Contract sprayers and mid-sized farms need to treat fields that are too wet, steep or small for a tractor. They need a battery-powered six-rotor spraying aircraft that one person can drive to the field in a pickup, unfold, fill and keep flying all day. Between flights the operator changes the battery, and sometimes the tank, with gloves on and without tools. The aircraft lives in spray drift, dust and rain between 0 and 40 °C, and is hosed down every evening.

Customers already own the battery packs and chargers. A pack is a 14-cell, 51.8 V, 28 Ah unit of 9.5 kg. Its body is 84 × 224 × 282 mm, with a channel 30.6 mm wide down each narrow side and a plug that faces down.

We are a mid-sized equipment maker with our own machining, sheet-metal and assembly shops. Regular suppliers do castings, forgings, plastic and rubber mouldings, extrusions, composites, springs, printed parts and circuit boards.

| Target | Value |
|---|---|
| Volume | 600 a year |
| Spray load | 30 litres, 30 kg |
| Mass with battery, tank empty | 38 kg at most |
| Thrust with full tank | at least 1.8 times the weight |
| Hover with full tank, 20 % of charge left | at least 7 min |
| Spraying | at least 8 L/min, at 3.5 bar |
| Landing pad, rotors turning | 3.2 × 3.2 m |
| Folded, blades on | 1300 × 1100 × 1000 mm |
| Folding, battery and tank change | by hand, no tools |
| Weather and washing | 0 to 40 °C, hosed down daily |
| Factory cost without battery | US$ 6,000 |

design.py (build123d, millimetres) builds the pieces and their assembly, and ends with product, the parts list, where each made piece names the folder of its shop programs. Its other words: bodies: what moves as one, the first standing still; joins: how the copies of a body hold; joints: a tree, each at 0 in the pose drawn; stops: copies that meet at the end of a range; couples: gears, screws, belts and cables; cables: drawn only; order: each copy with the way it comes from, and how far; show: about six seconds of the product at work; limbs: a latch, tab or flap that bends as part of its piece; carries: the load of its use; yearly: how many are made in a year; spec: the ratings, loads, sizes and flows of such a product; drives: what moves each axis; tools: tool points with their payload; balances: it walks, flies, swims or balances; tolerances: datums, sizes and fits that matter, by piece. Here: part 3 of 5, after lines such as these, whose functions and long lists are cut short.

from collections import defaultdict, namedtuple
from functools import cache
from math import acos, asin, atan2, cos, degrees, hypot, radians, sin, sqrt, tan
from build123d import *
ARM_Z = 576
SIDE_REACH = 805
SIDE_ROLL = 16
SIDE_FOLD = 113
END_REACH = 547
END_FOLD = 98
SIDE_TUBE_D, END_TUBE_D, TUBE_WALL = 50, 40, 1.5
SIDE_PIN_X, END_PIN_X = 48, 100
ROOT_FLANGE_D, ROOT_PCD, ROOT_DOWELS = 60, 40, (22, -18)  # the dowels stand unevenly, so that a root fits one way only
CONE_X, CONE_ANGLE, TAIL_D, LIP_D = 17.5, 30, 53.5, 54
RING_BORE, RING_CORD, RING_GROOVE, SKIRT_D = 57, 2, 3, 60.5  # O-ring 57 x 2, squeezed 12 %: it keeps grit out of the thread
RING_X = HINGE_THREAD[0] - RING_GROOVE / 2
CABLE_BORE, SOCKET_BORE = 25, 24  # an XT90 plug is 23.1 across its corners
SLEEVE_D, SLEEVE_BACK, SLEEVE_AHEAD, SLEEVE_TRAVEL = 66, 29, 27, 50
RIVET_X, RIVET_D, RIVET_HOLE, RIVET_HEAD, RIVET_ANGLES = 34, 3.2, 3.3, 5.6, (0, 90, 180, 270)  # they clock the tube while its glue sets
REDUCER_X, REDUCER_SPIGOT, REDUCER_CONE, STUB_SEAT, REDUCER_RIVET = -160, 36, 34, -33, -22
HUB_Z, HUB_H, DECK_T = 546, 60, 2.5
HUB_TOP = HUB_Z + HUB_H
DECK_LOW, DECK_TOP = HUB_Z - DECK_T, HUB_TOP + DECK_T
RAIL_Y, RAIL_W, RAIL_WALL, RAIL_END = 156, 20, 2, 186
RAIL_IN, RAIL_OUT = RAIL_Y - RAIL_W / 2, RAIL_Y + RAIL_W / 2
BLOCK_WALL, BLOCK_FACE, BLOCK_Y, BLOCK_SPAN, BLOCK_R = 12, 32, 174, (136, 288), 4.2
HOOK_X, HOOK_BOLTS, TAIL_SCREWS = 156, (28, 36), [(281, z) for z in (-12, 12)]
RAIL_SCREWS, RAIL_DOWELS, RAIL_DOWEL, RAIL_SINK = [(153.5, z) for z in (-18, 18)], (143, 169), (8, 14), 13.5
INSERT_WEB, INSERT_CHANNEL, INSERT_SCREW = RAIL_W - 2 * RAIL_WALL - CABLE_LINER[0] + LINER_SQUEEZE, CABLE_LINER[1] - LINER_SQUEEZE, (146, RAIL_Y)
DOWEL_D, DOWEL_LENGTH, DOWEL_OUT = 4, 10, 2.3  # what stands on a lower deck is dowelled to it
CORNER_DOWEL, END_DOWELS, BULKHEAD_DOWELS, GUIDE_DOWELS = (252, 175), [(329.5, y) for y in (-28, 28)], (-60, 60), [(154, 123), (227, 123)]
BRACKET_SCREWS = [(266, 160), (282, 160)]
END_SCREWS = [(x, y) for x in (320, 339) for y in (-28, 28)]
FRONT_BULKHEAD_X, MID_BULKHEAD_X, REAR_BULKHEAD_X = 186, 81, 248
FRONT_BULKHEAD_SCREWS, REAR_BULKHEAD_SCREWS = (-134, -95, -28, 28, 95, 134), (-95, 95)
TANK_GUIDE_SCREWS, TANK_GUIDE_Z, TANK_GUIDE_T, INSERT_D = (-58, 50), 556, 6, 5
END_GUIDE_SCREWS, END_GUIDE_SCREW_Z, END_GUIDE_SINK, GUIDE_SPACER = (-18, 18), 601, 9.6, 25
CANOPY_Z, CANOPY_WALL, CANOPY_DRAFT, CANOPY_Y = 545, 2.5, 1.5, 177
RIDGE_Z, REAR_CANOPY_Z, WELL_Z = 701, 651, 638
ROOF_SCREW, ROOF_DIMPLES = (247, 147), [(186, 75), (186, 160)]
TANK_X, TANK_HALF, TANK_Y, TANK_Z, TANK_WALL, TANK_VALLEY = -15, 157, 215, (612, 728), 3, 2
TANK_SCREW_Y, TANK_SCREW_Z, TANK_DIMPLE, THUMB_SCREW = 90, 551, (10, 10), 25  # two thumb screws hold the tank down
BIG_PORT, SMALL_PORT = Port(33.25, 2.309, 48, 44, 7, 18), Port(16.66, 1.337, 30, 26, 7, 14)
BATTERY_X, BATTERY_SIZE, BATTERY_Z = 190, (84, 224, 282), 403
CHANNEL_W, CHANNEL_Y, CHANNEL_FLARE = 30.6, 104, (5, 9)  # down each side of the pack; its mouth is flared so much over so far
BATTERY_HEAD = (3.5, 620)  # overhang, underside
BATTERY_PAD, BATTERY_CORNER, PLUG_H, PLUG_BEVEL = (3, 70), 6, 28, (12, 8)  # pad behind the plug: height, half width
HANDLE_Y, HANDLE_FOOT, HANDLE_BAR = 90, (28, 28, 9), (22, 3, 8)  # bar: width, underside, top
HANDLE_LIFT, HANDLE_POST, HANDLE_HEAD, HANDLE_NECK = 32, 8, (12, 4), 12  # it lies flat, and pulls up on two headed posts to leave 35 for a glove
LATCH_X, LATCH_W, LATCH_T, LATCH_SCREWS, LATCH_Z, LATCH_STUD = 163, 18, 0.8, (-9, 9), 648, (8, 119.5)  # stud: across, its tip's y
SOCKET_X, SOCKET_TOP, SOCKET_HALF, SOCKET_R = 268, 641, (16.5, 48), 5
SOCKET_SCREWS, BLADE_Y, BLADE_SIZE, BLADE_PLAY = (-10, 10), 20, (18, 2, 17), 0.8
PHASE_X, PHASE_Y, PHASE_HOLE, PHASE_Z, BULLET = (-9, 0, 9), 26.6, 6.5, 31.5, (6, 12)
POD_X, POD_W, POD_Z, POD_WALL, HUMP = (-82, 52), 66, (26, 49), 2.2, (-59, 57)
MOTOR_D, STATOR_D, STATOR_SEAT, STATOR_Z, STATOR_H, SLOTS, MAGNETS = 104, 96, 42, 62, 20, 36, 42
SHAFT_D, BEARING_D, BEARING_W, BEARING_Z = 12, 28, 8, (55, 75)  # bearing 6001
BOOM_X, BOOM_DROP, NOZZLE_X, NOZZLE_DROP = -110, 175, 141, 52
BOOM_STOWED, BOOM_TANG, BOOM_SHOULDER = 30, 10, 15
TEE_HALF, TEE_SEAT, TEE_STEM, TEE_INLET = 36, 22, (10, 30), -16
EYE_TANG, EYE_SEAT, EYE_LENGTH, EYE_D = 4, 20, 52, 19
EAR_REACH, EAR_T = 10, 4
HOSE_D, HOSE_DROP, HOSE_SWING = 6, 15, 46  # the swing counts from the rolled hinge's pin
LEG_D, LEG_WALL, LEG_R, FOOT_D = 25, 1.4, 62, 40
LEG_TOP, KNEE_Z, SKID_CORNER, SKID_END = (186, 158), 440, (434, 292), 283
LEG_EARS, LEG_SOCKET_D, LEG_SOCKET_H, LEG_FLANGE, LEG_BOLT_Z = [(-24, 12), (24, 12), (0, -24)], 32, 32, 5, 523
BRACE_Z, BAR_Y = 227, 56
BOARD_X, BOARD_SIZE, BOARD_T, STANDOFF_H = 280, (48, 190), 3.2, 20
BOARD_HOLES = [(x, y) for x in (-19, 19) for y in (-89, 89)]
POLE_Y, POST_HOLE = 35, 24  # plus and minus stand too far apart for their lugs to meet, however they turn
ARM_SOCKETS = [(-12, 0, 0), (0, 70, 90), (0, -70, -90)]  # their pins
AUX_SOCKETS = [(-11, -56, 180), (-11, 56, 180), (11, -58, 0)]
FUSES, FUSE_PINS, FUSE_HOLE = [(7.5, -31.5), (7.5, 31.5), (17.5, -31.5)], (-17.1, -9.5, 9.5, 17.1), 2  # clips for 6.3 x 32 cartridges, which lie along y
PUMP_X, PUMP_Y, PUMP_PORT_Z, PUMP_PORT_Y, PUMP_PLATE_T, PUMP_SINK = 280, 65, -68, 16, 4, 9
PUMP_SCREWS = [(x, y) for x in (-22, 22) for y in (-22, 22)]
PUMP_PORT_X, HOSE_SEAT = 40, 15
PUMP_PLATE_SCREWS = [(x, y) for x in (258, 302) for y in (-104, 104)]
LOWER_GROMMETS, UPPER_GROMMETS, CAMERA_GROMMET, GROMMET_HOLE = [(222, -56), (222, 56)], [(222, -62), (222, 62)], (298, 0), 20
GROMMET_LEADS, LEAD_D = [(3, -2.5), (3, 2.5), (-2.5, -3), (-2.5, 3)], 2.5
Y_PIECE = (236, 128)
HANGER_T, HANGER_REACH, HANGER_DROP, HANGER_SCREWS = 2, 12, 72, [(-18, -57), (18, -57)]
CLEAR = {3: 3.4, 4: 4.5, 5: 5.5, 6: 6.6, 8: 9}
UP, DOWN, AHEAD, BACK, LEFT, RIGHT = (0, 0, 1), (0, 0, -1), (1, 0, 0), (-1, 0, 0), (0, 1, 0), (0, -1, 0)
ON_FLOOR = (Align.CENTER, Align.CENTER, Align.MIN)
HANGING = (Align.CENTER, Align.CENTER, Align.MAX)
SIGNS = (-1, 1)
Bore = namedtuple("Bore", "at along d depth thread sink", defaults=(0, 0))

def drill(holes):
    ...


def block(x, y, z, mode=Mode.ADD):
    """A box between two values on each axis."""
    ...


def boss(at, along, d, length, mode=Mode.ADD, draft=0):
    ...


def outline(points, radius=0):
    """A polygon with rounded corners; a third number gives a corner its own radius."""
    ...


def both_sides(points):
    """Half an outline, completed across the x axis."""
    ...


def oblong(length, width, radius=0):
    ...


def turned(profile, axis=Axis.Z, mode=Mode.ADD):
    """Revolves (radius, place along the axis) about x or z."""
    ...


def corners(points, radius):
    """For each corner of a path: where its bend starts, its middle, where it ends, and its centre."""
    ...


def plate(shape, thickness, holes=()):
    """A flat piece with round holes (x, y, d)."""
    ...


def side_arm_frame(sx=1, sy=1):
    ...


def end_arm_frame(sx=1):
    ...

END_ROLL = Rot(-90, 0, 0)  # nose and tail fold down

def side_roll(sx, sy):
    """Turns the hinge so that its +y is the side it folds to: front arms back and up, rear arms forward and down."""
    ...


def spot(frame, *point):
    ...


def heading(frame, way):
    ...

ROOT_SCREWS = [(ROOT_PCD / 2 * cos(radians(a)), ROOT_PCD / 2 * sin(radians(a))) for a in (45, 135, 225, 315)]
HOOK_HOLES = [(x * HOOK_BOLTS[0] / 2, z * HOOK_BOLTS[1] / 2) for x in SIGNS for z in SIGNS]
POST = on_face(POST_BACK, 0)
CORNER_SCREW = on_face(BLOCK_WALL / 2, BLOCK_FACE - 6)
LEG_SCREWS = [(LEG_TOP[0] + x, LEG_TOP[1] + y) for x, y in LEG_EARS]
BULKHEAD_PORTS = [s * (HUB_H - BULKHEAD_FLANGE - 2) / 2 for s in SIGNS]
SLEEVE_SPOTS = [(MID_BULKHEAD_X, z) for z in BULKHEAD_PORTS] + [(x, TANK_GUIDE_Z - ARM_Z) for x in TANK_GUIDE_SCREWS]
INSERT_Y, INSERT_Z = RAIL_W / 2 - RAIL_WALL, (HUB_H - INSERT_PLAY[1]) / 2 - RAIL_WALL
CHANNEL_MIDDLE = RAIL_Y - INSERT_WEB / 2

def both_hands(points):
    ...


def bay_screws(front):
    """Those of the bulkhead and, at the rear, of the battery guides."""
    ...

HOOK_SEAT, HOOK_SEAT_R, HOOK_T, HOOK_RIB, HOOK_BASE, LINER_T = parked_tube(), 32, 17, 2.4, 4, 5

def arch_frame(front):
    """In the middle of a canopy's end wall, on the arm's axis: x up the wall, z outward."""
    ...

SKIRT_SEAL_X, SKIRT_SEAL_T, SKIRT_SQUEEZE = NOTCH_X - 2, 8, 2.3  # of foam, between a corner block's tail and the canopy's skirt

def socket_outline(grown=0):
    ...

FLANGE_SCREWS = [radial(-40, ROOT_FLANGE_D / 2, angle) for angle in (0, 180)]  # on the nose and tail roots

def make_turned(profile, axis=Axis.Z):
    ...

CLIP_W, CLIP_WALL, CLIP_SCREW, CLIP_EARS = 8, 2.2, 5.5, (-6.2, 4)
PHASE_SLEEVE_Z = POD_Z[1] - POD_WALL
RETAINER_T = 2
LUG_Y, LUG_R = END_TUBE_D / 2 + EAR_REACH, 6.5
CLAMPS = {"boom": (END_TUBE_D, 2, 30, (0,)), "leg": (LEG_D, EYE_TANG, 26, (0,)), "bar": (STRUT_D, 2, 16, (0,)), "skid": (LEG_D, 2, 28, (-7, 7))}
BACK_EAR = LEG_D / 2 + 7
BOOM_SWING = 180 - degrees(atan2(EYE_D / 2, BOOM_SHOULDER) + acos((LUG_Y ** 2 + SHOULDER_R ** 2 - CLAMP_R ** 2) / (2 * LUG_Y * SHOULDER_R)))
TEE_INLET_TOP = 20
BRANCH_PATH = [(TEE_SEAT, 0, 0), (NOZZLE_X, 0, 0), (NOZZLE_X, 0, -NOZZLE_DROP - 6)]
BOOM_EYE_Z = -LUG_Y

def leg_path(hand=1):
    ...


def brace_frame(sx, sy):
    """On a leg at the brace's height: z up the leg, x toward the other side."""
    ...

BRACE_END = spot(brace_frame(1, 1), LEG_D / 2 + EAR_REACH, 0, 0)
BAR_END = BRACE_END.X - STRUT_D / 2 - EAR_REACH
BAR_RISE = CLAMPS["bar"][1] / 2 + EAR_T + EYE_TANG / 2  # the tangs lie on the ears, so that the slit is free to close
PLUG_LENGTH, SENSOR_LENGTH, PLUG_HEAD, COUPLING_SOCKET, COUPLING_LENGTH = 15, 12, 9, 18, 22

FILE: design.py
# ---------------------------------------------------------------- bought units

def make_battery():
    """Its channels end on the deck's tongues and carry it; the plug stays 1 above the socket."""
    (x, y), height, (flare, over) = [v / 2 for v in BATTERY_SIZE[:2]], BATTERY_SIZE[2], CHANNEL_FLARE
    head, neck, plug_x, plug_z = y + BATTERY_HEAD[0], BATTERY_HEAD[1] - BATTERY_Z, SOCKET_X - BATTERY_X, SOCKET_TOP + 1 - BATTERY_Z
    (pad, pad_y), plug_top = BATTERY_PAD, plug_z + PLUG_H
    channel = lambda s, z, more: Pos(0, s * y, z) * oblong(CHANNEL_W + 2 * more, 2 * (y - CHANNEL_Y + more))
    with BuildPart() as pack:
        extrude(oblong(2 * x, 2 * y, 4), height)
        extrude(Pos(0, 0, neck - 1) * (oblong(2 * x + 2, 2 * y + 2) - oblong(2 * x - 1.2, 2 * y - 1.2, 3.4)), 1, mode=Mode.SUBTRACT)  # seam of the case
        block((-x + 6, x - 14), (-head, head), (neck, height - 4))
        with Locations(*[Pos(s * x, t * y, neck) * Rot(0, 0, 45) for s in SIGNS for t in SIGNS]):
            Box(BATTERY_CORNER * sqrt(2), BATTERY_CORNER * sqrt(2), height, align=ON_FLOOR, mode=Mode.SUBTRACT)
        extrude(Pos(0, 0, neck) * outline(both_sides([(x, pad_y + pad), (x + pad, pad_y)])), height - neck)
        extrude(Pos(0, 0, plug_z) * outline(both_sides([(x - 1, 58), (x + 26, 58), (plug_x + 17, 44)]), 0), PLUG_H)
        chamfer(pack.faces().filter_by(Plane.XY).sort_by(Axis.X)[-1].edges().sort_by(Axis.X)[-1], 2)
        for s in SIGNS:
            with Locations((plug_x, s * BLADE_Y, plug_z)):
                Box(*BLADE_SIZE, align=HANGING)
            extrude(Plane.YZ.offset(x + pad) * outline([(s * (58 - PLUG_BEVEL[0]), plug_top), (s * 58, plug_top), (s * 58, plug_top - PLUG_BEVEL[1])]), plug_x, mode=Mode.SUBTRACT)
            drill([Bore(at, BACK, 5, 2) for at in ((plug_x + 17, s * 36, plug_z + 17), (x + pad, s * 62, plug_top))])  # screws of the plug's cover
            drill([Bore((0, s * HANDLE_Y, height), DOWN, HANDLE_POST + 0.2, HANDLE_NECK), Bore((0, s * HANDLE_Y, height - HANDLE_NECK), DOWN, HANDLE_HEAD[0] + 0.2, HANDLE_LIFT + HANDLE_HEAD[1] + 1)])
            block((-18, 18), (s * (y + 1), s * (y + 4)), (height - 30, height - 16), Mode.SUBTRACT)
            loft([channel(s, 0, flare), channel(s, over, 0), channel(s, DECK_TOP - BATTERY_Z, 0)], ruled=True, mode=Mode.SUBTRACT)
        with Locations(*[(s * 28, t * 72, 0) for s in SIGNS for t in SIGNS]):
            Cylinder(11, 7, align=HANGING)
        with Locations((-29, -20, height)):
            Cylinder(6, 1, align=ON_FLOOR)
        add(Pos(LATCH_X - BATTERY_X, head, LATCH_Z - BATTERY_Z) * latch_stud(LATCH_STUD[1] - head))
    return pack.part


def latch_stud(length):
    """Square on top, and ramped below, where it pushes the latch aside."""
    r = LATCH_STUD[0] / 2
    with BuildPart() as stud:
        boss((0, 0, 0), LEFT, 2 * r, length)
        split(bisect_by=Plane((0, length, r - 1.5), z_dir=(0, -cos(radians(25)), sin(radians(25)))), keep=Keep.TOP)
    return stud.part


def make_battery_handle():
    with BuildPart() as handle:
        block((-HANDLE_BAR[0] / 2, HANDLE_BAR[0] / 2), (-HANDLE_Y, HANDLE_Y), HANDLE_BAR[1:])
        with Locations(*both_hands([(0, HANDLE_Y)])):
            Box(*HANDLE_FOOT, align=ON_FLOOR)
        chamfer(handle.faces().sort_by(Axis.Z)[-2:].edges(), 0.8)
        for s in SIGNS:
            boss((0, s * HANDLE_Y, 0), DOWN, HANDLE_POST, HANDLE_NECK + HANDLE_LIFT)
            boss((0, s * HANDLE_Y, -HANDLE_NECK - HANDLE_LIFT), DOWN, *HANDLE_HEAD)
    return handle.part


TERMINAL_W, TERMINAL_H, TERMINAL_PINS = 16, 13, (5, 2.54, 1.5)  # pins: in a row, grid, hole
LUG_T, LUG_REACH, POST_LENGTH, POST_FLATS = 2.3, 32, 30, 14
PLUG_Z = DECK_LOW + STANDOFF_H + BOARD_T
POST_TOP, SOCKET_BAR, SOCKET_COLLAR, SOCKET_WELL = PLUG_Z + TERMINAL_H + LUG_T + POST_LENGTH, 4, 6, 17


def make_battery_socket():
    """Its sprung contacts float in funnelled slots, so that the guides alone place the pack; its two bars are bolted to the power posts."""
    height, bar = SOCKET_TOP - DECK_TOP, POST_TOP - DECK_TOP
    slot = lambda s, z, more: Pos(0, s * BLADE_Y, z) * oblong(*[v + 2 * (BLADE_PLAY + more) for v in BLADE_SIZE[:2]])
    with BuildPart() as socket:
        extrude(socket_outline(), height)
        for s in SIGNS:
            loft([slot(s, height - BLADE_SIZE[2] - 1, 0), slot(s, height - 3, 0), slot(s, height, 2)], ruled=True, mode=Mode.SUBTRACT)
            boss((0, s * POLE_Y, 0), DOWN, POST_HOLE - 0.4, SOCKET_COLLAR)
            drill([Bore((0, s * POLE_Y, -SOCKET_COLLAR), UP, SOCKET_WELL, SOCKET_COLLAR + bar, sink=SOCKET_WELL + 3), Bore((0, s * POLE_Y, 0), UP, CLEAR[8], height),
                   Bore((0, s * POLE_Y, bar + SOCKET_BAR), UP, SOCKET_WELL, height)])
        drill([Bore((x, 0, 0), UP, 4, 10) for x in SOCKET_SCREWS])
    return socket.part


def make_socket_cap():
    r = SOCKET_WELL / 2
    return make_turned([(0, -5), (r - 0.5, -5), (r + 0.7, -3.5), (r + 0.7, 0), (0, 0)])


# From the pins: the socket's back and mouth; then its section, the poles' pitch and holes, and the plug's nose and grip
Connector = namedtuple("Connector", "back mouth width height pitch hole nose grip")
XT90, XT30 = Connector(-2.5, 24.6, 20.8, 10, 10.9, 3.8, 11, 19), Connector(-1.8, 13.1, 9.9, 5.2, 5, 1.9, 6, 8)


def terminals(front):
    """Plus and minus, and the way that each lug points: toward the right rail, the far one past the near one."""
    s = -1 if front else 1
    return [(SOCKET_X - BOARD_X, -s * POLE_Y, s * 55), (SOCKET_X - BOARD_X, s * POLE_Y, s * 90)]


def distribution_blank():
    x, y = (v / 2 for v in BOARD_SIZE)
    return plate(outline(both_sides([(-x, y), (x, y)]), 3), BOARD_T, [(a, b, 3.2) for a, b in BOARD_HOLES])


def make_distribution_board(front):
    count, grid, hole = TERMINAL_PINS
    with BuildPart() as board:
        add(distribution_blank())
        for spots, kind in [(ARM_SOCKETS, XT90), *[(AUX_SOCKETS, XT30)] * front]:
            with Locations(*[Pos(x, y) * Rot(0, 0, turn) * Pos(0, s * kind.pitch / 2) for x, y, turn in spots for s in SIGNS]):
                Hole(kind.hole / 2)
        with Locations(*[Pos(x, y) * Rot(0, 0, turn) for x, y, turn in terminals(front)]), GridLocations(grid, grid, count, count):
            Hole(hole / 2)
        if front:
            with Locations(*[(x, y + pin) for x, y in FUSES for pin in FUSE_PINS]):
                Hole(FUSE_HOLE / 2)
    return board.part


def make_socket(kind):
    with BuildPart() as socket:
        block((kind.back, kind.mouth), (-kind.width / 2, kind.width / 2), (0, kind.height))
        extrude(Plane.YZ.offset(kind.mouth) * plug_nose(kind), -kind.nose - 1, mode=Mode.SUBTRACT)
    return socket.part


def plug_nose(kind):
    w, key, height = kind.width / 2 - 1, kind.height / 4, kind.height
    return outline([(-w, 1), (w - key, 1), (w, 1 + key), (w, height - 1 - key), (w - key, height - 1), (-w, height - 1)])


def make_plug(kind):
    with BuildPart() as plug:
        block((kind.mouth, kind.mouth + kind.grip), (-kind.width / 2, kind.width / 2), (0, kind.height))
        extrude(Plane.YZ.offset(kind.mouth) * plug_nose(kind), -kind.nose)
    return plug.part


COUPLING_X = (-40, 0)  # in the tube, under the motor


def make_lead_coupling():
    with BuildPart() as pair:
        extrude(Plane.YZ.offset(COUPLING_X[0]) * outline(both_sides([(-11, 5.5, 1), (11, 5.5, 4)])), COUPLING_X[1] - COUPLING_X[0])
        block(COUPLING_X, (-3, 3), (5, 8))
    return pair.part


WAVE_WASHER, POLE_WASHER, HOOK_WASHER, PIVOT_WASHER = (10, 5.3, 0.5), (16, 8.4, 0.5), (9, 4.3, 0.8), (10, 5.3, 1)


def make_terminal():
    with BuildPart() as terminal:
        Box(TERMINAL_W, TERMINAL_W, TERMINAL_H, align=ON_FLOOR)
        drill([Bore((0, 0, TERMINAL_H), DOWN, 8, TERMINAL_H - 0.5)])
    return terminal.part


def make_power_post():
    with BuildPart() as post:
        with BuildSketch():
            RegularPolygon(POST_FLATS / 2, 6, major_radius=False)
        extrude(amount=POST_LENGTH)
        turned([(0, -12), (3.4, -12), (4, -11.4), (4, 0), (0, 0)])
        drill([Bore((0, 0, POST_LENGTH), DOWN, 8, 15)])
    return post.part


def make_boot(tall):
    """Stretched over a terminal, with a notch for the lug; the tall one reaches up round a power post."""
    w, height = TERMINAL_W / 2, DECK_TOP - SOCKET_COLLAR - PLUG_Z if tall else 23
    with BuildPart() as boot:
        extrude(outline(both_sides([(-w - 2, w + 2), (w + 2, w + 2)]), 2), height)
        block((0.1 - w, w - 0.1), (0.1 - w, w - 0.1), (0, 8), Mode.SUBTRACT)
        block((-w - 0.5, w + 0.5), (-w - 0.5, w + 0.5), (8, height - 2 * (not tall)), Mode.SUBTRACT)
        block((0, w + 2), (-7.6, 7.6), (0, TERMINAL_H + LUG_T + 0.1), Mode.SUBTRACT)
    return boot.part


BARREL_Z = 5.5


def make_lug():
    """A ring lug whose insulated barrel points to +x."""
    with BuildPart() as lug:
        add(plate(outline(both_sides([(-7.5, 7.5, 7.4), (14, 7.5, 1)])), LUG_T, [(0, 0, 8.4)]))
        boss((10.5, 0, BARREL_Z), AHEAD, 13, LUG_REACH - 10.5)
    return lug.part


def make_pump():
    """z = 0 is its flange; both push-fit ports point to -x, and the outlet takes its hose by a reducing sleeve."""
    with BuildPart() as pump:
        extrude(outline(both_sides([(-28, 28), (28, 28)]), 6), -8)
        turned([(0, -8), (29, -8), (29, -52), (0, -52)])
        extrude(Pos(0, 0, -52) * outline(both_sides([(-31, 31), (31, 31)]), 14), -46)
        turned([(0, -98), (27, -98), (24, -106), (16, -108), (16, -116), (18, -116), (18, -122), (0, -122)])
        with Locations(*[(x, y, -98) for x, y in PUMP_SCREWS]):
            Cylinder(3.5, 3, align=HANGING)
        for s in SIGNS:
            boss((-PUMP_PORT_X, s * PUMP_PORT_Y, PUMP_PORT_Z), AHEAD, 16, 20)
            boss((-PUMP_PORT_X, s * PUMP_PORT_Y, PUMP_PORT_Z), AHEAD, 12.2, HOSE_SEAT, Mode.SUBTRACT)
        boss((0, 0, -12), DOWN, 44, 34, Mode.SUBTRACT)
        boss((0, 0, 0), DOWN, 8.06, 60, Mode.SUBTRACT)
        drill([Bore((x, y, 0), DOWN, 4, 7) for x, y in PUMP_SCREWS])
    return pump.part


def make_pump_rotor():
    return make_turned([(0, -1), (4, -1), (4, -12.05), (6, -12.05), (6, -14), (21, -14), (21, -44), (6, -44), (6, -45.95), (4, -45.95), (4, -59), (0, -59)])


def pump_plate_holes():
    return [(PUMP_X + x, s * PUMP_Y + y) for s in SIGNS for x, y in PUMP_SCREWS]


def make_pump_plate():
    shape = outline(both_sides([(PUMP_X - 30, 113, 5), (PUMP_X + 29, 113, 5), (PUMP_X + 29, 30, 5), (PUMP_X + 2, 24, 5)]))
    with BuildPart() as part:
        add(plate(shape, PUMP_PLATE_T, [(x, y, CLEAR[4]) for x, y in PUMP_PLATE_SCREWS]))
        with Locations(*[(x, y, PUMP_PLATE_T) for x, y in pump_plate_holes()]):
            CounterSinkHole(CLEAR[4] / 2, PUMP_SINK / 2, counter_sink_angle=90)
    return part.part


def hanger_threads():
    return [Bore((0, y, 0), AHEAD, 3, 8) for y, _ in HANGER_SCREWS]


METER_PORT_Z = PUMP_PORT_Z - PUMP_PLATE_T - HANGER_SCREWS[0][1]

def make_flow_meter():
    """Two channels; x = 0 is its back."""
    with BuildPart() as meter:
        extrude(Plane.YZ * outline([(-62, -28), (62, -28), (62, -2), (26, 10), (-26, 10), (-62, -2)], 6), 22)
        for s in SIGNS:
            boss((22, s * (PUMP_Y - PUMP_PORT_Y), METER_PORT_Z), AHEAD, 16, 8)
            boss((30, s * (PUMP_Y - PUMP_PORT_Y), METER_PORT_Z), BACK, 12.2, HOSE_SEAT, Mode.SUBTRACT)
        boss((11, 0, -28), DOWN, 18, 14)
        boss((11, 0, -42), UP, 12.2, HOSE_SEAT, Mode.SUBTRACT)
        drill(hanger_threads())
    return meter.part


def make_y_piece():
    """Hangs under the deck by its lug; the inlet points down, the outlets to +y."""
    with BuildPart() as piece:
        block((-5, 5), (-5, 12), (-4, 0))
        extrude(Pos(0, 0, -16) * outline([(-12, 7), (12, 7), (12, 22), (-12, 22)], 3), 13)
        for s in SIGNS:
            boss((s * 6.2, 20, -10), LEFT, 11, 12)
        boss((0, 14, -15), DOWN, 11, 14)
        drill([Bore((0, 0, 0), DOWN, CLEAR[3], 4)])
    return piece.part


def make_camera():
    """x = 0 is its back."""
    with BuildPart() as camera:
        with BuildSketch(Plane.YZ):
            SlotOverall(104, 32)
            RectangleRounded(36, 46, 10)
        extrude(amount=26)
        chamfer(camera.faces().sort_by(Axis.X)[-1].edges(), 2)
        boss((26, 0, 0), AHEAD, 26, 9)
        boss((35, 0, 0), BACK, 16, 2, Mode.SUBTRACT)
        for s in SIGNS:
            boss((26, s * 36, 0), AHEAD, 24, 5)
            boss((31, s * 36, 0), BACK, 17, 2, Mode.SUBTRACT)
        drill(hanger_threads())
    return camera.part


def make_camera_windows(d):
    return make_turned([(0, 0), (d / 2, 0), (d / 2, 1.5), (d / 4, 2.6), (0, 3)], Axis.X)


def make_radar():
    """Its lug lies about the origin, its face looks to +x."""
    with BuildPart() as radar:
        with BuildSketch(Plane((19, 0, -1), x_dir=LEFT, z_dir=(1, 0, 0.14))):
            RectangleRounded(66, 60, 5)
        extrude(amount=-11)
        extrude(outline(both_sides([(-6, 7, 5), (12, 7)])), EYE_TANG / 2, both=True)
        drill([Bore((0, 0, 3), DOWN, CLEAR[4], 6)])
    return radar.part


def make_antenna(d, length):
    """Stands on z = 0 with an M6 stud."""
    with BuildPart() as antenna:
        turned([(0, -16), (3, -16), (3, 0), (max(d / 2, 6), 0), (max(d / 2, 6), 12), (d / 2 - 0.5, 15), (d / 2 - 0.5, length, 1.5), (0, length)])
    return antenna.part


# Avionics on the front deck: name, size, place
AVIONICS = {"Flight controller": ((72, 48, 18), (240, 0)), "Power module": ((54, 36, 14), (262, -104)), "CAN hub": ((58, 46, 14), (262, 104)),
            "Radio receiver": ((30, 44, 12), (318, 62)), "Satellite receiver": ((30, 44, 12), (318, -62))}
PAD_T = 3


def make_module(size):
    with BuildPart() as module:
        extrude(outline(both_sides([(-size[0] / 2, size[1] / 2), (size[0] / 2, size[1] / 2)]), 4), size[2])
        chamfer(module.faces().sort_by(Axis.Z)[-1].edges(), 1.5)
        for s in SIGNS:
            block((-size[0] / 2 + 6, size[0] / 2 - 6), (s * size[1] / 2, s * (size[1] / 2 + 3)), (3, 9))
    return module.part


def make_damping_pad():
    return plate(outline(both_sides([(-14, 16), (14, 16)]), 3), PAD_T)


def make_grommet():
    r = GROMMET_HOLE / 2
    return make_turned([(r - 2, -2), (r, -2), (r + 0.8, 0), (r, 0), (r, DECK_T), (r + 2.5, DECK_T), (r + 2.5, DECK_T + 1.5), (r - 2, DECK_T + 1.5)])


def make_sealing_grommet(leads):
    """Split, so that it closes round leads that have their plugs on."""
    with BuildPart() as grommet:
        add(make_grommet())
        boss((0, 0, -2), UP, GROMMET_HOLE - 2, DECK_T + 3.5)
        drill([Bore((x, y, -2), UP, LEAD_D, DECK_T + 4) for x, y in leads])
    return grommet.part


ARM_LEAD_D, ARM_LEAD_Y, ARM_SIGNAL_Z = 4.5, 3.5, 6
ARM_GROMMET_L, ARM_GROMMET_RIBS, ARM_GROMMET_SQUEEZE = 12, (0, 4.5, 9), 1.4


def make_arm_grommet():
    """Split likewise. It shuts the root's bore when the arm is folded, and grips the leads; the rib at x = 0 sits in the groove between root and block."""
    bore = CABLE_BORE / 2
    rib = [(bore, -1), (bore + ARM_GROMMET_SQUEEZE, -0.2), (bore + ARM_GROMMET_SQUEEZE, 0.2), (bore, 1.5)]
    with BuildPart() as grommet:
        turned([(0, -1), *[(r, x + u) for x in ARM_GROMMET_RIBS for r, u in rib], (bore - 1, ARM_GROMMET_L), (0, ARM_GROMMET_L)], Axis.X)
        drill([Bore((-1, y, z), AHEAD, d, ARM_GROMMET_L + 3) for y, z, d in ((-ARM_LEAD_Y, 0, ARM_LEAD_D), (ARM_LEAD_Y, 0, ARM_LEAD_D), (0, ARM_SIGNAL_Z, LEAD_D))])
    return grommet.part


def make_lead_bush(hole, length):
    r = hole / 2
    return make_turned([(r - 1.3, -length), (r, -length), (r, 0), (r + 1.5, 0), (r + 1.5, 1.5), (r - 1.3, 1.5)])


def make_level_sensor():
    with BuildPart() as sensor:
        with BuildSketch():
            RegularPolygon(11, 6, major_radius=False)
        extrude(amount=6)
        turned([(0, -21), (4, -17), (4, -SENSOR_LENGTH), (SMALL_PORT.d / 2, -SENSOR_LENGTH), (SMALL_PORT.d / 2, 0), (6, 0), (6, 12), (0, 12)])
    return sensor.part


# ---------------------------------------------------------------- standard parts

HEADS = {"ISO4762": {3: (5.5, 3, 2.5), 4: (7, 4, 3), 5: (8.5, 5, 4)}, "ISO7380": {3: (5.7, 1.65, 2), 4: (7.6, 2.2, 2.5), 5: (9.5, 2.75, 3), 6: (10.5, 3.3, 4), 8: (14, 4.4, 5)},
         "ISO10642": {4: (8.96, 2.48, 2.5), 6: (13.44, 3.72, 4)}, "TAPPING": {2.2: (4.2, 1.8, 1.3)}}
NUTS = {4: (7, 3.2, 5), 5: (8, 4.7, 6.2)}


def make_screw(standard, d, length):
    head, height, key = HEADS[standard][d]
    r, top = head / 2, 0 if standard == "ISO10642" else height
    point = [(0.25, -length), (d / 2, 0.8 * d - length)] if standard == "TAPPING" else [(0.38 * d, -length), (d / 2, 0.12 * d - length)]
    crown = {"ISO4762": [(d / 2, 0), (r, 0), (r, 0.9 * height), (0.9 * r, height)], "ISO10642": [(d / 2, -height), (r, 0)],
             "ISO7380": [(d / 2, 0), (r, 0), (r, 0.15 * height), (0.8 * r, 0.62 * height), (0.5 * r, height)], "TAPPING": [(d / 2, 0), (r, 0), (r, 0.58 * height), (0.65 * r, height)]}[standard]
    with BuildPart() as screw:
        turned([(0, -length), *point, *crown, (0, top)])
        with BuildSketch(Plane.XY.offset(top)):
            RegularPolygon(key / 2, 6, major_radius=False)
        extrude(amount=-0.55 * height, mode=Mode.SUBTRACT)
    return screw.part


def make_lock_nut(d):
    flats, height, top = NUTS[d]
    with BuildPart() as nut:
        with BuildSketch():
            RegularPolygon(flats / 2, 6, major_radius=False)
        extrude(amount=height)
        Cone(0.47 * flats, 0.4 * flats, top, align=ON_FLOOR)
        Hole(d / 2)
    return nut.part


def make_clinch_nut(d, body, shank, height):
    return make_turned([(d / 2, -0.9), (shank / 2, -0.9), (shank / 2, 0), (body / 2, 0), (body / 2, height), (d / 2, height)])


def make_o_ring():
    with BuildPart() as ring:
        Torus((RING_BORE + RING_CORD) / 2, RING_CORD / 2)
    return ring.part


def make_dowel(d, length):
    r, edge = d / 2, d / 10
    return make_turned([(0, 0), (r - edge, 0), (r, edge), (r, length - edge), (r - edge, length), (0, length)])


def rivet_grip(tube_d):
    return (TAIL_D - tube_d) / 2 + TUBE_WALL


def make_blind_rivet(grip, sunk):
    """As set; z = 0 is the face of the work."""
    r, head = RIVET_D / 2, RIVET_HEAD / 2
    crown = [(r, r - head), (head - 0.05, -0.05), (0.9, -0.05)] if sunk else [(r, 0), (3.2, 0), (3, 0.5), (0.9, 1)]
    return make_turned([(0.9, -grip - 3), (r, -grip - 3), (r + 0.7, -grip - 1.5), (r + 0.7, -grip - 0.2), (r, -grip - 0.1), *crown])


def make_thumb_screw():
    return make_turned([(0, -THUMB_SCREW), (2.2, -THUMB_SCREW), (3, 1 - THUMB_SCREW), (3, 0), (6, 0), (6, 10), (12, 10), (12, 14.5), (11.5, 15), (0, 15)])


ROOF_SPACER = REAR_CANOPY_Z - CANOPY_WALL - DECK_TOP


def make_roof_spacer():
    with BuildPart() as spacer:
        with BuildSketch():
            RegularPolygon(2.75, 6, major_radius=False)
        extrude(amount=ROOF_SPACER)
        drill([Bore((0, 0, 0), UP, 3, 8), Bore((0, 0, ROOF_SPACER), DOWN, 3, 8)])
    return spacer.part


def make_guide_spacer():
    with BuildPart() as spacer:
        with BuildSketch():
            RegularPolygon(3.5, 6, major_radius=False)
        extrude(amount=GUIDE_SPACER)
        turned([(0, -8), (1.6, -8), (2, -7.6), (2, 0), (0, 0)])
        drill([Bore((0, 0, GUIDE_SPACER), DOWN, 4, 10)])
    return spacer.part


def make_bearing_outer_ring():
    r = BEARING_D / 2
    return make_turned([(8.6, 0.3), (11.5, 0.3), (11.5, 0), (r, 0), (r, BEARING_W), (11.5, BEARING_W), (11.5, BEARING_W - 0.3), (8.6, BEARING_W - 0.3)])


# ---------------------------------------------------------------- layout, in the order of assembly
# Every screw into metal goes in with medium thread locker, and every nut is self-locking; the locker is not listed as a join

places, bodies = defaultdict(list), defaultdict(list, frame=[])
order, joins, joints, stops, couples, drives, limbs, cables = [], [], [], [], [], [], [], []
FRONT, REAR = Rot(0, 0, 180), Location()
OVER = Rot(180, 0, 0)


def copy(piece, at, body="frame"):
    places[piece].append(at)
    bodies[body].append(name := f"{piece}-{len(places[piece])}")
    return name


def put(steps, piece, at, way=UP, travel=80, body="frame"):
    """One copy, which comes from `way` in its own coordinates."""
    name = copy(piece, at, body)
    steps.append({"put": [name], **({"from": heading(at, way), "travel": travel} if steps else {})})
    return name


def put_all(steps, piece, frames, body="frame", travel=50):
    """Screws or nuts that all come along their own +z."""
    names = [copy(piece, at, body) for at in frames]
    steps.append({"put": names, "from": heading(frames[0], UP), "travel": travel})
    return names


def put_group(steps, name, inner, way, travel=120):
    order.append({"group": name, "steps": inner})
    steps.append({"put": [f"@{name}"], **({"from": way, "travel": travel} if steps is not order or len(order) > 1 else {})})


def join(how, *names):
    joins.extend([names[0], other, how] for other in names[1:])


def facing(frame, at, way):
    return frame * Plane(at, z_dir=way).location


def from_above(hub, points, z=DECK_TOP):
    return [hub * Pos(x, y, z) for x, y in points]


def from_below(hub, points, z=DECK_LOW):
    return [hub * Pos(x, y, z) * OVER for x, y in points]


Arm = namedtuple("Arm", "name sx sy frame hinge pin_x reach fold hand")
ARMS = [Arm(name, sx, sy, side_arm_frame(sx, sy), side_arm_frame(sx, sy) * side_roll(sx, sy), SIDE_PIN_X, SIDE_REACH, SIDE_FOLD, hand)
        for name, sx, sy, hand in (("front left", -1, -1, 1), ("front right", -1, 1, 1), ("rear left", 1, -1, -1), ("rear right", 1, 1, -1))]
ARMS += [Arm(name, sx, 0, end_arm_frame(sx), end_arm_frame(sx) * END_ROLL, END_PIN_X, END_REACH, END_FOLD, hand) for name, sx, hand in (("nose", -1, -1), ("tail", 1, 1))]
roots, unplugged = {}, []


def dowel_under(steps, host, hub, points):
    join("press", host, *put_all(steps, "Dowel 4x10", from_below(hub, points, HUB_Z - DOWEL_OUT + DOWEL_LENGTH), travel=12))


def fit_block(outer, arm, way):
    steps, hub = [], REAR if arm.sx > 0 else FRONT
    if arm.sy:
        at = REAR if arm.sx > 0 else Pos(0, 0, 2 * ARM_Z) * Rot(0, 180, 0)
        base = put(steps, "Corner block right" if arm.sy > 0 else "Corner block left", at)
        put_all(steps, "Button screw M3x6", [facing(at, (x, arm.sy * RAIL_OUT, ARM_Z + z), (0, arm.sy, 0)) for x, z in TAIL_SCREWS])
    else:
        base = put(steps, "End block", hub)
    dowel_under(steps, base, hub, [(CORNER_DOWEL[0], arm.sx * arm.sy * CORNER_DOWEL[1])] if arm.sy else END_DOWELS)
    join("press", base, *put_all(steps, "Dowel 4x10", [facing(arm.hinge, (-DOWEL_LENGTH / 2, y, 0), AHEAD) for y in ROOT_DOWELS], travel=12))
    pin = arm.hinge * Pos(arm.pin_x, 0, 0)
    roots[arm.name] = put(steps, "Side hinge root" if arm.sy else "End hinge root", pin, AHEAD)
    put_all(steps, "Cap screw M5x25", [facing(arm.hinge, (-BLOCK_WALL, y, z), BACK) for y, z in ROOT_SCREWS])
    if not arm.sy:
        join("press", roots[arm.name], seal := copy("Arm seal", hub * arch_frame(arm.sx < 0)))
        steps.append({"put": [seal], "from": heading(arm.frame, AHEAD), "travel": 90})
        for at in FLANGE_SCREWS:
            put(steps, "Button screw M4x6", pin * at, travel=12)
    put(steps, "Sleeve O-ring", facing(pin, (RING_X, 0, 0), AHEAD), travel=40)
    put_group(outer, f"{arm.name} block", steps, way)
    return base


def build_side(sy):
    """A rail with its two corner blocks. The liner goes through first, with its cables in it: an insert's channel slips over it."""
    steps, at, out = [], Pos(0, sy * RAIL_Y, ARM_Z), (0, sy, 0)
    rail = put(steps, "Side rail" if sy > 0 else "Side rail left", at)
    put_all(steps, "Crush sleeve", [facing(at, (x, sy * (RAIL_WALL - RAIL_W / 2), z), out) for x, z in SLEEVE_SPOTS], travel=25)
    liner = put(steps, "Cable liner", Pos(0, sy * CHANNEL_MIDDLE, ARM_Z), AHEAD, 400)
    for arm in (a for a in ARMS if a.sy == sy):
        end = at * Plane((0, 0, 0), x_dir=(arm.sx, 0, 0), z_dir=(0, 0, arm.sx * sy)).location
        insert = put(steps, "Rail insert", end, AHEAD, 60)
        join("glue", insert, rail, liner)
        join("press", insert, *put_all(steps, "Dowel 8x14", [facing(end, (x, INSERT_Y - INSERT_WEB, 0), LEFT) for x in RAIL_DOWELS], travel=20))
        fit_block(steps, arm, out)
        put_all(steps, "Countersunk screw M6x20", [facing(end, (x, BLOCK_Y - RAIL_Y, z), LEFT) for x, z in RAIL_SCREWS])
    put_group(order, "right side" if sy > 0 else "left side", steps, out)
    return rail


def fit_hook(sx, sy):
    at = Plane((sx * HOOK_X, sy * BLOCK_Y, ARM_Z), x_dir=(0, sy, 0), z_dir=(sx * sy, 0, 0)).location
    hook = put(order, "Parking hook", at, AHEAD, 30)
    join("glue", hook, put(order, "Hook liner", at * Pos(*HOOK_SEAT, -6), (0, 0, -sy), 20))
    seats = [facing(at, (HOOK_BASE - (HOOK_BOLTS[0] / 2 - HOOK_WASHER[0] / 2) * tan(radians(0.6)), y, z), AHEAD) for z, y in HOOK_HOLES]
    put_all(order, "Washer M4", seats, travel=12)
    put_all(order, "Button screw M4x12", [seat * Pos(0, 0, HOOK_WASHER[2]) for seat in seats])


def build_floor(hub, front):
    """What stands on a lower deck is dowelled and screwed to it on the bench; the floor then goes onto the corner blocks' dowels."""
    steps, end, x = [], "Front" if front else "Rear", FRONT_BULKHEAD_X if front else REAR_BULKHEAD_X
    deck = put(steps, f"{end} lower deck", hub * Pos(0, 0, DECK_LOW))
    for u, v in BOARD_HOLES:
        join("press", deck, put(steps, "Standoff M3x20", hub * Pos(BOARD_X + u, v, DECK_LOW), DOWN, 30))
    for piece, at in [("Camera grommet", CAMERA_GROMMET), *[("Pump grommet", at) for at in LOWER_GROMMETS * front]]:
        put(steps, piece, hub * Pos(*at, DECK_LOW), travel=10)
    if front:
        join("press", deck, *put_all(steps, "Clinch nut M4", from_above(hub, PUMP_PLATE_SCREWS, HUB_Z)))
        join("press", deck, *put_all(steps, "Clinch nut M3", from_above(hub, both_hands([Y_PIECE]), HUB_Z)))
    join("glue", deck, put(steps, f"{end} floor gasket", hub * Pos(0, 0, HUB_Z)))
    fit_block(steps, ARMS[4 if front else 5], UP)
    walls = [(f"{end} bulkhead", hub * Pos(x, 0, ARM_Z), [(x, y) for y in BULKHEAD_DOWELS])]
    walls += [] if front else [("Battery guide", Pos(0, 0, ARM_Z) * Rot(90 - 90 * s, 0, 0), [(u, s * v) for u, v in GUIDE_DOWELS]) for s in SIGNS]
    for k, (piece, at, dowels) in enumerate(walls, 1):
        inner = []
        dowel_under(inner, put(inner, piece, at), hub, dowels)
        put_group(steps, f"{end.lower()} wall {k}", inner, UP, 70)
    put_all(steps, "Button screw M4x10", from_below(hub, END_SCREWS[2:] + [(u, v) for u, v in bay_screws(front) if not front or abs(v) == FRONT_BULKHEAD_SCREWS[-2]]))
    put_group(order, f"{end.lower()} floor", steps, DOWN)


def fit_camera(hub, front):
    steps, at = [], hub * Pos(END_SCREWS[0][0], 0, DECK_LOW)
    put(steps, "Hanger", at)
    back = at * Pos(HANGER_REACH + HANGER_T, 0, HANGER_SCREWS[0][1])
    camera = put(steps, "Camera", back, AHEAD)
    join("glue", camera, put(steps, "Camera lens", back * Pos(33, 0, 0), AHEAD), *[put(steps, "Camera lamp", back * Pos(29, s * 36, 0), AHEAD) for s in SIGNS])
    put_all(steps, "Button screw M3x8", [facing(at, (HANGER_REACH, y, z), BACK) for y, z in HANGER_SCREWS])
    put_group(order, "front camera" if front else "rear camera", steps, DOWN)
    put_all(order, "Button screw M4x12", from_below(hub, END_SCREWS[:2], DECK_LOW - HANGER_T))


def screw_floor(hub, front):
    put_all(order, "Button screw M4x10", from_below(hub, both_hands([*BRACKET_SCREWS, CORNER_SCREW])))
    put_all(order, "Button screw M4x12", from_below(hub, both_hands([INSERT_SCREW])))
    for s in SIGNS:
        put(order, "Leg socket", hub * Pos(LEG_TOP[0], s * LEG_TOP[1], DECK_LOW) * Rot(0, 0, 90 - 90 * s), DOWN)
    put_all(order, "Button screw M4x16", from_below(hub, both_hands(LEG_SCREWS), DECK_LOW - LEG_FLANGE))
    put_all(order, "Lock nut M4", from_above(hub, both_hands(LEG_SCREWS[1:2 if front else 3]), HUB_Z), travel=5)
    for at in from_below(hub, both_hands([POST])):
        put(order, "Whip antenna" if front else "Button screw M6x16", at)
    for s in SIGNS:
        side = "right" if heading(hub, (0, s, 0)).Y > 0 else "left"
        seat = Plane((SKIRT_SEAL_X + SKIRT_SEAL_T * (s > 0), s * RAIL_OUT, ARM_Z), x_dir=UP, z_dir=(-s, 0, 0))
        seal = put(order, "Skirt seal", hub * seat.location, LEFT, 30)
        join("glue", seal, f"Corner block {side}-{1 if front else 2}")


def fit_board(hub, front):
    steps, at = [], hub * Pos(BOARD_X, 0, DECK_LOW + STANDOFF_H)
    top = at * Pos(0, 0, BOARD_T)
    board = put(steps, "Distribution board" if front else "Rear distribution board", at)
    for kind, spots in [("XT90", ARM_SOCKETS), *[("XT30", AUX_SOCKETS)] * front]:
        for x, y, turn in spots:
            join("solder", board, socket := put(steps, f"{kind} socket", frame := top * Pos(x, y, 0) * Rot(0, 0, turn)))
            unplugged.append((kind, frame, socket))
    poles = [top * Pos(x, y, 0) * Rot(0, 0, turn) for x, y, turn in terminals(front)]
    blocks = [put(steps, "Power terminal", pole) for pole in poles]
    join("solder", board, *blocks)
    put_group(order, "front board" if front else "rear board", steps, UP)
    put_all(order, "Button screw M3x8", from_above(top, BOARD_HOLES, 0))
    for pole, terminal in zip(poles, blocks):
        put(order, "Trunk lug", pole * Pos(0, 0, TERMINAL_H))
        palm = pole * Pos(0, 0, TERMINAL_H + LUG_T)
        if front:
            put(order, "Wave washer M8", palm)
            put(order, "Button screw M8x12", palm * Pos(0, 0, POLE_WASHER[2]))
        else:
            put(order, "Power post", palm)
        join("press", terminal, put(order, "Terminal boot" if front else "Post boot", pole))


def plug_in():
    """Each arm's harness has come through its fold with the plugs on. Its grommet closes round it in the open hub, and is pushed into the bore."""
    for arm in ARMS:
        join("press", roots[arm.name], put(order, "Arm grommet", arm.frame, BACK, BLOCK_WALL + ARM_GROMMET_L + 1))
    for kind, frame, socket in unplugged:
        join("press", socket, put(order, f"{kind} plug", frame, AHEAD, 13))  # its sprung contacts hold it, and it pulls out by hand


def close_hub(hub, front):
    steps, end = [], "Front" if front else "Rear"
    deck = put(steps, f"{end} upper deck", hub * Pos(0, 0, HUB_TOP))
    if front:
        for x, y in UPPER_GROMMETS:
            put(steps, "Grommet", hub * Pos(x, y, HUB_TOP), travel=10)
    else:
        socket = put(steps, "Battery socket", Pos(SOCKET_X, 0, DECK_TOP))
        put_all(steps, "Button screw M4x10", from_below(hub, [(SOCKET_X + x, 0) for x in SOCKET_SCREWS], HUB_TOP))
        put_all(steps, "Roof spacer", from_above(hub, both_hands([ROOF_SCREW])))
        put_all(steps, "Button screw M3x8", from_below(hub, both_hands([ROOF_SCREW]), HUB_TOP))
    put_group(order, f"{end.lower()} roof", steps, UP)
    put_all(order, "Button screw M4x10", from_above(hub, both_hands([CORNER_SCREW, LEG_SCREWS[0]]) + END_SCREWS + bay_screws(front)))
    put_all(order, "Button screw M4x12", from_above(hub, both_hands([INSERT_SCREW])))
    put_all(order, "Post antenna" if front else "Button screw M6x16", from_above(hub, both_hands([POST])))
    for hand in ("A", "B"):
        put(order, f"{end} canopy bracket {hand}", hub)
    put_all(order, "Button screw M4x16", from_above(hub, both_hands(BRACKET_SCREWS), DECK_TOP + 3))
    join("glue", deck, put(order, f"{end} canopy gasket", hub * Pos(0, 0, DECK_TOP)))
    if front:
        for name, (_, (x, y)) in AVIONICS.items():
            pad = put(order, "Damping pad", hub * Pos(x, y, DECK_TOP))
            join("glue", pad, deck, put(order, name, hub * Pos(x, y, DECK_TOP + PAD_T)))
    else:
        poles = both_hands([(SOCKET_X, POLE_Y)])
        put_all(order, "Wave washer M8", from_above(hub, poles, POST_TOP + SOCKET_BAR))
        put_all(order, "Button screw M8x16", from_above(hub, poles, POST_TOP + SOCKET_BAR + POLE_WASHER[2]))
        join("press", socket, *put_all(order, "Socket cap", from_above(hub, poles, SOCKET_TOP), travel=10))


def build_frame():
    rails = [build_side(-1)]
    put(order, "Middle bulkhead", Pos(MID_BULKHEAD_X, 0, ARM_Z))
    for s in SIGNS:
        rails += [build_side(s)] if s > 0 else []
        put_all(order, "Button screw M4x30", [facing(REAR, (MID_BULKHEAD_X, s * RAIL_OUT, ARM_Z + z), (0, s, 0)) for z in BULKHEAD_PORTS])
    for hub, front in ((FRONT, True), (REAR, False)):
        build_floor(hub, front)
        screw_floor(hub, front)
        fit_board(hub, front)
    for s, rail in zip(SIGNS, rails):
        steps, at = [], Plane((0, s * (RAIL_IN - TANK_GUIDE_T / 2) + TANK_GUIDE_T / 2, 0), x_dir=AHEAD, z_dir=RIGHT).location
        guide = put(steps, "Tank guide", at)
        join("press", guide, *put_all(steps, "Insert M4", [at * Pos(x, TANK_GUIDE_Z, TANK_GUIDE_T) for x in TANK_GUIDE_SCREWS], travel=10))  # knurled, and melted in
        put_group(order, "right guide" if s > 0 else "left guide", steps, UP, 100)
        put_all(order, "Button screw M4x25", [facing(REAR, (x, s * RAIL_OUT, TANK_GUIDE_Z), (0, s, 0)) for x in TANK_GUIDE_SCREWS])
        join("glue", put(order, "Tank pad", Pos(TANK_X, s * RAIL_Y, HUB_TOP)), rail)
    for arm in ARMS[:4]:
        fit_hook(arm.sx, arm.sy)


METER = FRONT * Pos(FRONT_BULKHEAD_X - HANGER_REACH, 0, DECK_LOW + HANGER_SCREWS[0][1])
PUMP_Z = DECK_LOW - PUMP_PLATE_T


def fit_pumps():
    """The suction hoses are pushed into the meter first; the pumps then slide back onto them."""
    at = Pos(-FRONT_BULKHEAD_X, 0, DECK_LOW)
    put(order, "Hanger", at, DOWN)
    put_all(order, "Button screw M4x12", from_below(at, [(0, y) for _, y in END_SCREWS[:2]], -HANGER_T))
    put(order, "Flow meter", METER, DOWN)
    put_all(order, "Button screw M3x8", [facing(at, (HANGER_REACH + HANGER_T, y, z), AHEAD) for y, z in HANGER_SCREWS])
    steps = []
    put(steps, "Pump plate", FRONT * Pos(0, 0, PUMP_Z))
    for s, side in zip(SIGNS, ("right pump", "left pump")):
        at = FRONT * Pos(PUMP_X, s * PUMP_Y, PUMP_Z)
        unit = [copy("Pump", at), copy("Pump rotor", at, side)]
        steps.append({"put": unit, "from": DOWN, "travel": 30})
        joints.append({"name": side, "type": "hinge", "on": "frame", "moves": side, "at": spot(at, 0, 0, -52), "axis": UP})
        drives.append({"joint": side, "by": unit, "rated": 0.19, "peak": 0.4, "speed": 18000})
    put_all(steps, "Countersunk screw M4x10", from_above(FRONT, pump_plate_holes(), DECK_LOW))
    order.extend([{"group": "pump module", "steps": steps}, {"put": ["@pump module"], "path": [(0, 0, -3), (-HOSE_SEAT - 3, 0, 0), (0, 0, -150)]}])
    put_all(order, "Button screw M4x10", from_below(FRONT, PUMP_PLATE_SCREWS, PUMP_Z))
    for s in SIGNS:
        at = FRONT * Pos(Y_PIECE[0], s * Y_PIECE[1], DECK_LOW) * Rot(0, 0, 90 - 90 * s)
        put(order, "Y-piece", at, DOWN, 40)
        put(order, "Button screw M3x8", at * Pos(0, 0, -4) * OVER)
    for hub, front in ((FRONT, True), (REAR, False)):
        fit_camera(hub, front)


def bolt_clamp(steps, kind, at, body="frame", tang=0):
    """A tang may lie under the nut."""
    tube_d, slit, _, screws = CLAMPS[kind]
    x, y = tube_d / 2 + EAR_REACH, slit / 2 + EAR_T
    put_all(steps, "Button screw M4x20" if slit + tang > 2 else "Button screw M4x16", [facing(at, (x, y, z), LEFT) for z in screws], body, 25)
    put_all(steps, "Lock nut M4", [facing(at, (x, -y - tang, z), RIGHT) for z in screws], body, 10)


def strut(steps, piece, a, b, normal, fittings=()):
    """A tube with an eye bonded on each end, from bolt to bolt. Fittings (piece, place) go on before the eyes."""
    ends = [Plane(p, x_dir=Vector(q) - Vector(p), z_dir=normal).location for p, q in ((a, b), (b, a))]
    tube = put(steps, piece, ends[0] * Pos(EYE_SEAT, 0, 0))
    for name, at in fittings:
        join("clamp", put(steps, name, at, UP if heading(at, UP).Y > 0 else DOWN, 450), tube)
    join("glue", tube, *[put(steps, "Strut eye", at, BACK, 40) for at in ends])


def build_landing_gear():
    for sy in SIGNS:
        steps = []
        skid = put(steps, "Skid", Pos(-SKID_END, sy * SKID_CORNER[1], FOOT_D / 2))
        for sx in SIGNS:
            end = Plane((sx * SKID_END, sy * SKID_CORNER[1], FOOT_D / 2), x_dir=(0, -sy, 0), z_dir=(sx, 0, 0)).location
            join("glue", skid, put(steps, "Skid spigot", end * Rot(0, -90, 0) * Pos(-40, 0, 0), AHEAD))
            clamp = put(steps, "Skid clamp", end)
            turn = Rot(0, 0, 90 - 90 * sx)
            leg = put(steps, "Leg A" if sx * sy > 0 else "Leg B", turn, AHEAD)
            join("clamp", clamp, skid, leg)
            bolt_clamp(steps, "skid", end)
            path = leg_path(sx * sy)
            start, middle, stop, centre = corners(path, LEG_R)[1]
            for s in SIGNS:
                join("glue", leg, put(steps, "Foot half", turn * Plane(centre, x_dir=middle - centre, z_dir=(start - centre).cross(stop - centre) * s).location, travel=40))
            for at in (brace_frame(sx, sy), brace_frame(sx, sy) * OVER):
                join("clamp", put(steps, "Brace clamp half", at, LEFT, 30), leg)
            y = EYE_TANG / 2 + EAR_T
            put(steps, "Button screw M4x20", facing(brace_frame(sx, sy), (-BACK_EAR, y, 0), LEFT), travel=25)
            put(steps, "Lock nut M4", facing(brace_frame(sx, sy), (-BACK_EAR, -y, 0), RIGHT), travel=12)
        tie, y = [], sy * (LEG_TOP[1] + LEG_SOCKET_D / 2 + EYE_TANG / 2)
        strut(tie, "Tie tube", (-LEG_TOP[0], y, LEG_BOLT_Z), (LEG_TOP[0], y, LEG_BOLT_Z), LEFT)
        put_group(order, "right tie" if sy > 0 else "left tie", tie, DOWN, 200)
        put_group(order, "right skid" if sy > 0 else "left skid", steps, DOWN)
        put_all(order, "Cap screw M4x45", [facing(REAR, (s * LEG_TOP[0], y + sy * EYE_TANG / 2, LEG_BOLT_Z), (0, sy, 0)) for s in SIGNS])
        put_all(order, "Lock nut M4", [facing(REAR, (s * LEG_TOP[0], sy * (LEG_TOP[1] - LEG_SOCKET_D / 2), LEG_BOLT_Z), (0, -sy, 0)) for s in SIGNS], travel=12)
    seats = lambda sx, ys, way: [Plane((sx * BRACE_END.X, y, BRACE_END.Z), x_dir=(way, 0, 0), z_dir=(0, way, 0)).location for y in ys]
    bar_seats = {sx: seats(sx, (-BAR_Y, BAR_Y), -sx) for sx in SIGNS}
    radar_seat = seats(-1, (0,), -1)
    for sx in SIGNS:
        steps, (a, b) = [], [spot(brace_frame(sx, sy), LEG_D / 2 + EAR_REACH, 0, 0) for sy in SIGNS]
        fittings = sorted(bar_seats[sx] + radar_seat * (sx < 0), key=lambda at: at.position.Y)
        strut(steps, "Brace", a, b, heading(brace_frame(sx, 1), LEFT), [("Bar clamp", at) for at in fittings])
        put_group(order, "front brace" if sx < 0 else "rear brace", steps, heading(brace_frame(sx, 1), DOWN) + heading(brace_frame(sx, -1), DOWN), 60)
        for sy in SIGNS:
            bolt_clamp(order, "leg", brace_frame(sx, sy))
    for y in (-BAR_Y, BAR_Y):
        steps = []
        strut(steps, "Accessory bar", (-BAR_END, y, BRACE_END.Z + BAR_RISE), (BAR_END, y, BRACE_END.Z + BAR_RISE), UP)
        put_group(order, "right bar" if y > 0 else "left bar", steps, UP, 40)
    put(order, "Radar", FRONT * Pos(2 * BRACE_END.X - BAR_END, 0, BRACE_END.Z + BAR_RISE), AHEAD)
    for at in [*bar_seats[-1], *bar_seats[1], *radar_seat]:
        bolt_clamp(order, "bar", at, tang=EYE_TANG)


def hose_side(arm):
    """The hose runs under the arm, on the side away from the fold: when the arm is parked, it passes outside the hook's jaws."""
    return arm.frame * Rot(-(HOSE_SWING * arm.sx + SIDE_ROLL) * arm.sy, 0, 0)


def hose_clip_spots(arm):
    """The inner clip is also the stop of the open sleeve."""
    return (arm.pin_x + SLEEVE_AHEAD + SLEEVE_TRAVEL + CLIP_W / 2, arm.reach + (REDUCER_X - 6 if arm.sy else POD_X[0] - 6))


def fit_hose_clip(arm, x, tube):
    tube_d, body = SIDE_TUBE_D if arm.sy else END_TUBE_D, f"{arm.name} arm"
    at = hose_side(arm) * Plane((x, 0, 0), x_dir=DOWN, z_dir=AHEAD).location
    join("clamp", clip := put(order, "Side hose clip" if arm.sy else "End arm band", at, travel=600, body=body), tube)
    put(order, "Tapping screw 2.2x9.5", facing(at, (tube_d / 2 + CLIP_SCREW, CLIP_EARS[1], 0), LEFT), travel=15, body=body)
    return clip

def build_boom(arm, tube):
    holder, body, foot = f"{arm.name} arm", f"{arm.name} boom", arm.frame * Pos(arm.reach + BOOM_X, 0, 0)
    seat = foot * Plane((0, 0, 0), x_dir=RIGHT, z_dir=AHEAD).location
    clamp = put(order, "Boom clamp", seat, travel=200, body=holder)
    join("clamp", clamp, tube)
    steps, tee = [], foot * Pos(0, 0, -BOOM_DROP)
    eye = foot * Plane((0, 0, BOOM_EYE_Z), x_dir=DOWN, z_dir=AHEAD).location
    fork = put(steps, "Boom tee", tee, body=body)
    stem = put(steps, "Boom stem", eye * Pos(EYE_SEAT, 0, 0), BACK, 30, body)
    tang = put(steps, "Boom eye", eye, BACK, 40, body)
    join("glue", stem, fork, tang)
    put(steps, "Push fitting", tee * Pos(TEE_INLET, 0, TEE_INLET_TOP), travel=12, body=body)
    for s in SIGNS:
        branch = put(steps, "Boom branch", tee * Rot(0, 0, 90 - 90 * s), AHEAD, 30, body)
        at = tee * Pos(s * NOZZLE_X, 0, BRANCH_PATH[-1][2] + 10) * Rot(0, 0, 90 - 90 * arm.sx * arm.sy)
        nozzle = [copy("Nozzle body", at, body), copy("Nozzle cap", at, body)]
        steps.append({"put": nozzle, "from": DOWN, "travel": 20})
        join("glue", branch, fork, nozzle[0])
    put_group(order, f"{arm.name} fork", steps, DOWN, 30)
    bolt_clamp(order, "boom", seat, holder)
    bolt, lug = copy("Button screw M5x30", facing(seat, (0, LUG_Y, -BOOM_TANG / 2), DOWN), holder), seat * Pos(0, LUG_Y, CLAMPS["boom"][2] / 2)
    order.append({"put": [bolt], "path": [heading(foot, BACK) * 31, heading(foot, (0, arm.sx * arm.sy * 70, -40))]})
    put(order, "Wave washer M5", lug, travel=14, body=holder)
    put(order, "Lock nut M5", lug * Pos(0, 0, WAVE_WASHER[2]), travel=14, body=holder)
    joints.append({"name": body, "type": "hinge", "on": holder, "moves": body, "at": eye.position, "axis": heading(foot, AHEAD) * -arm.sx * arm.sy, "range": [-BOOM_SWING, BOOM_SWING], "holds_by": [clamp, tang]})
    stops.extend({"joint": body, "at": s * BOOM_SWING, "between": [tang, clamp]} for s in SIGNS)


def build_motor(arm, pod):
    fixed, rotor, steps = f"{arm.name} arm", f"{arm.name} rotor", []
    bell = put(steps, "Motor bell", pod, body=rotor)
    join("press", bell, put(steps, "Motor shaft", pod, body=rotor))
    magnets = put(steps, "Magnet ring", pod, DOWN, body=rotor)
    join("glue", bell, magnets)
    order.append({"group": f"{arm.name} bell", "steps": steps})
    steps = []
    base = put(steps, "Motor base", pod, body=fixed)
    stator = put(steps, "Stator", pod, body=fixed)
    join("glue", base, stator, *[put(steps, "Phase sleeve", pod * Pos(x, PHASE_Y, PHASE_SLEEVE_Z), DOWN, 15, fixed) for x in PHASE_X])
    for z, way in zip(BEARING_Z, (DOWN, UP)):
        rings = [copy("Bearing outer ring", pod * Pos(0, 0, z), fixed), copy("Bearing inner ring", pod * Pos(0, 0, z), rotor)]
        steps.append({"put": rings, "from": heading(pod, way), "travel": 30})
        join("press", base, rings[0])
        if way == DOWN:
            put(steps, "Bearing spacer", pod * Pos(0, 0, z + BEARING_W), body=rotor)
    steps.append({"put": [f"@{arm.name} bell"], "from": heading(pod, UP), "travel": 60})
    put(steps, "Shaft retainer", pod * Pos(0, 0, BEARING_Z[0] - RETAINER_T), DOWN, body=rotor)
    put(steps, "Button screw M5x10", pod * Pos(0, 0, BEARING_Z[0] - RETAINER_T) * OVER, body=rotor)
    joints.append({"name": rotor, "type": "hinge", "on": fixed, "moves": rotor, "at": spot(pod, 0, 0, STATOR_Z + STATOR_H / 2), "axis": heading(pod, UP)})
    drives.append({"joint": rotor, "by": [stator, magnets], "rated": 4.5, "peak": 10, "speed": 22200})
    return steps
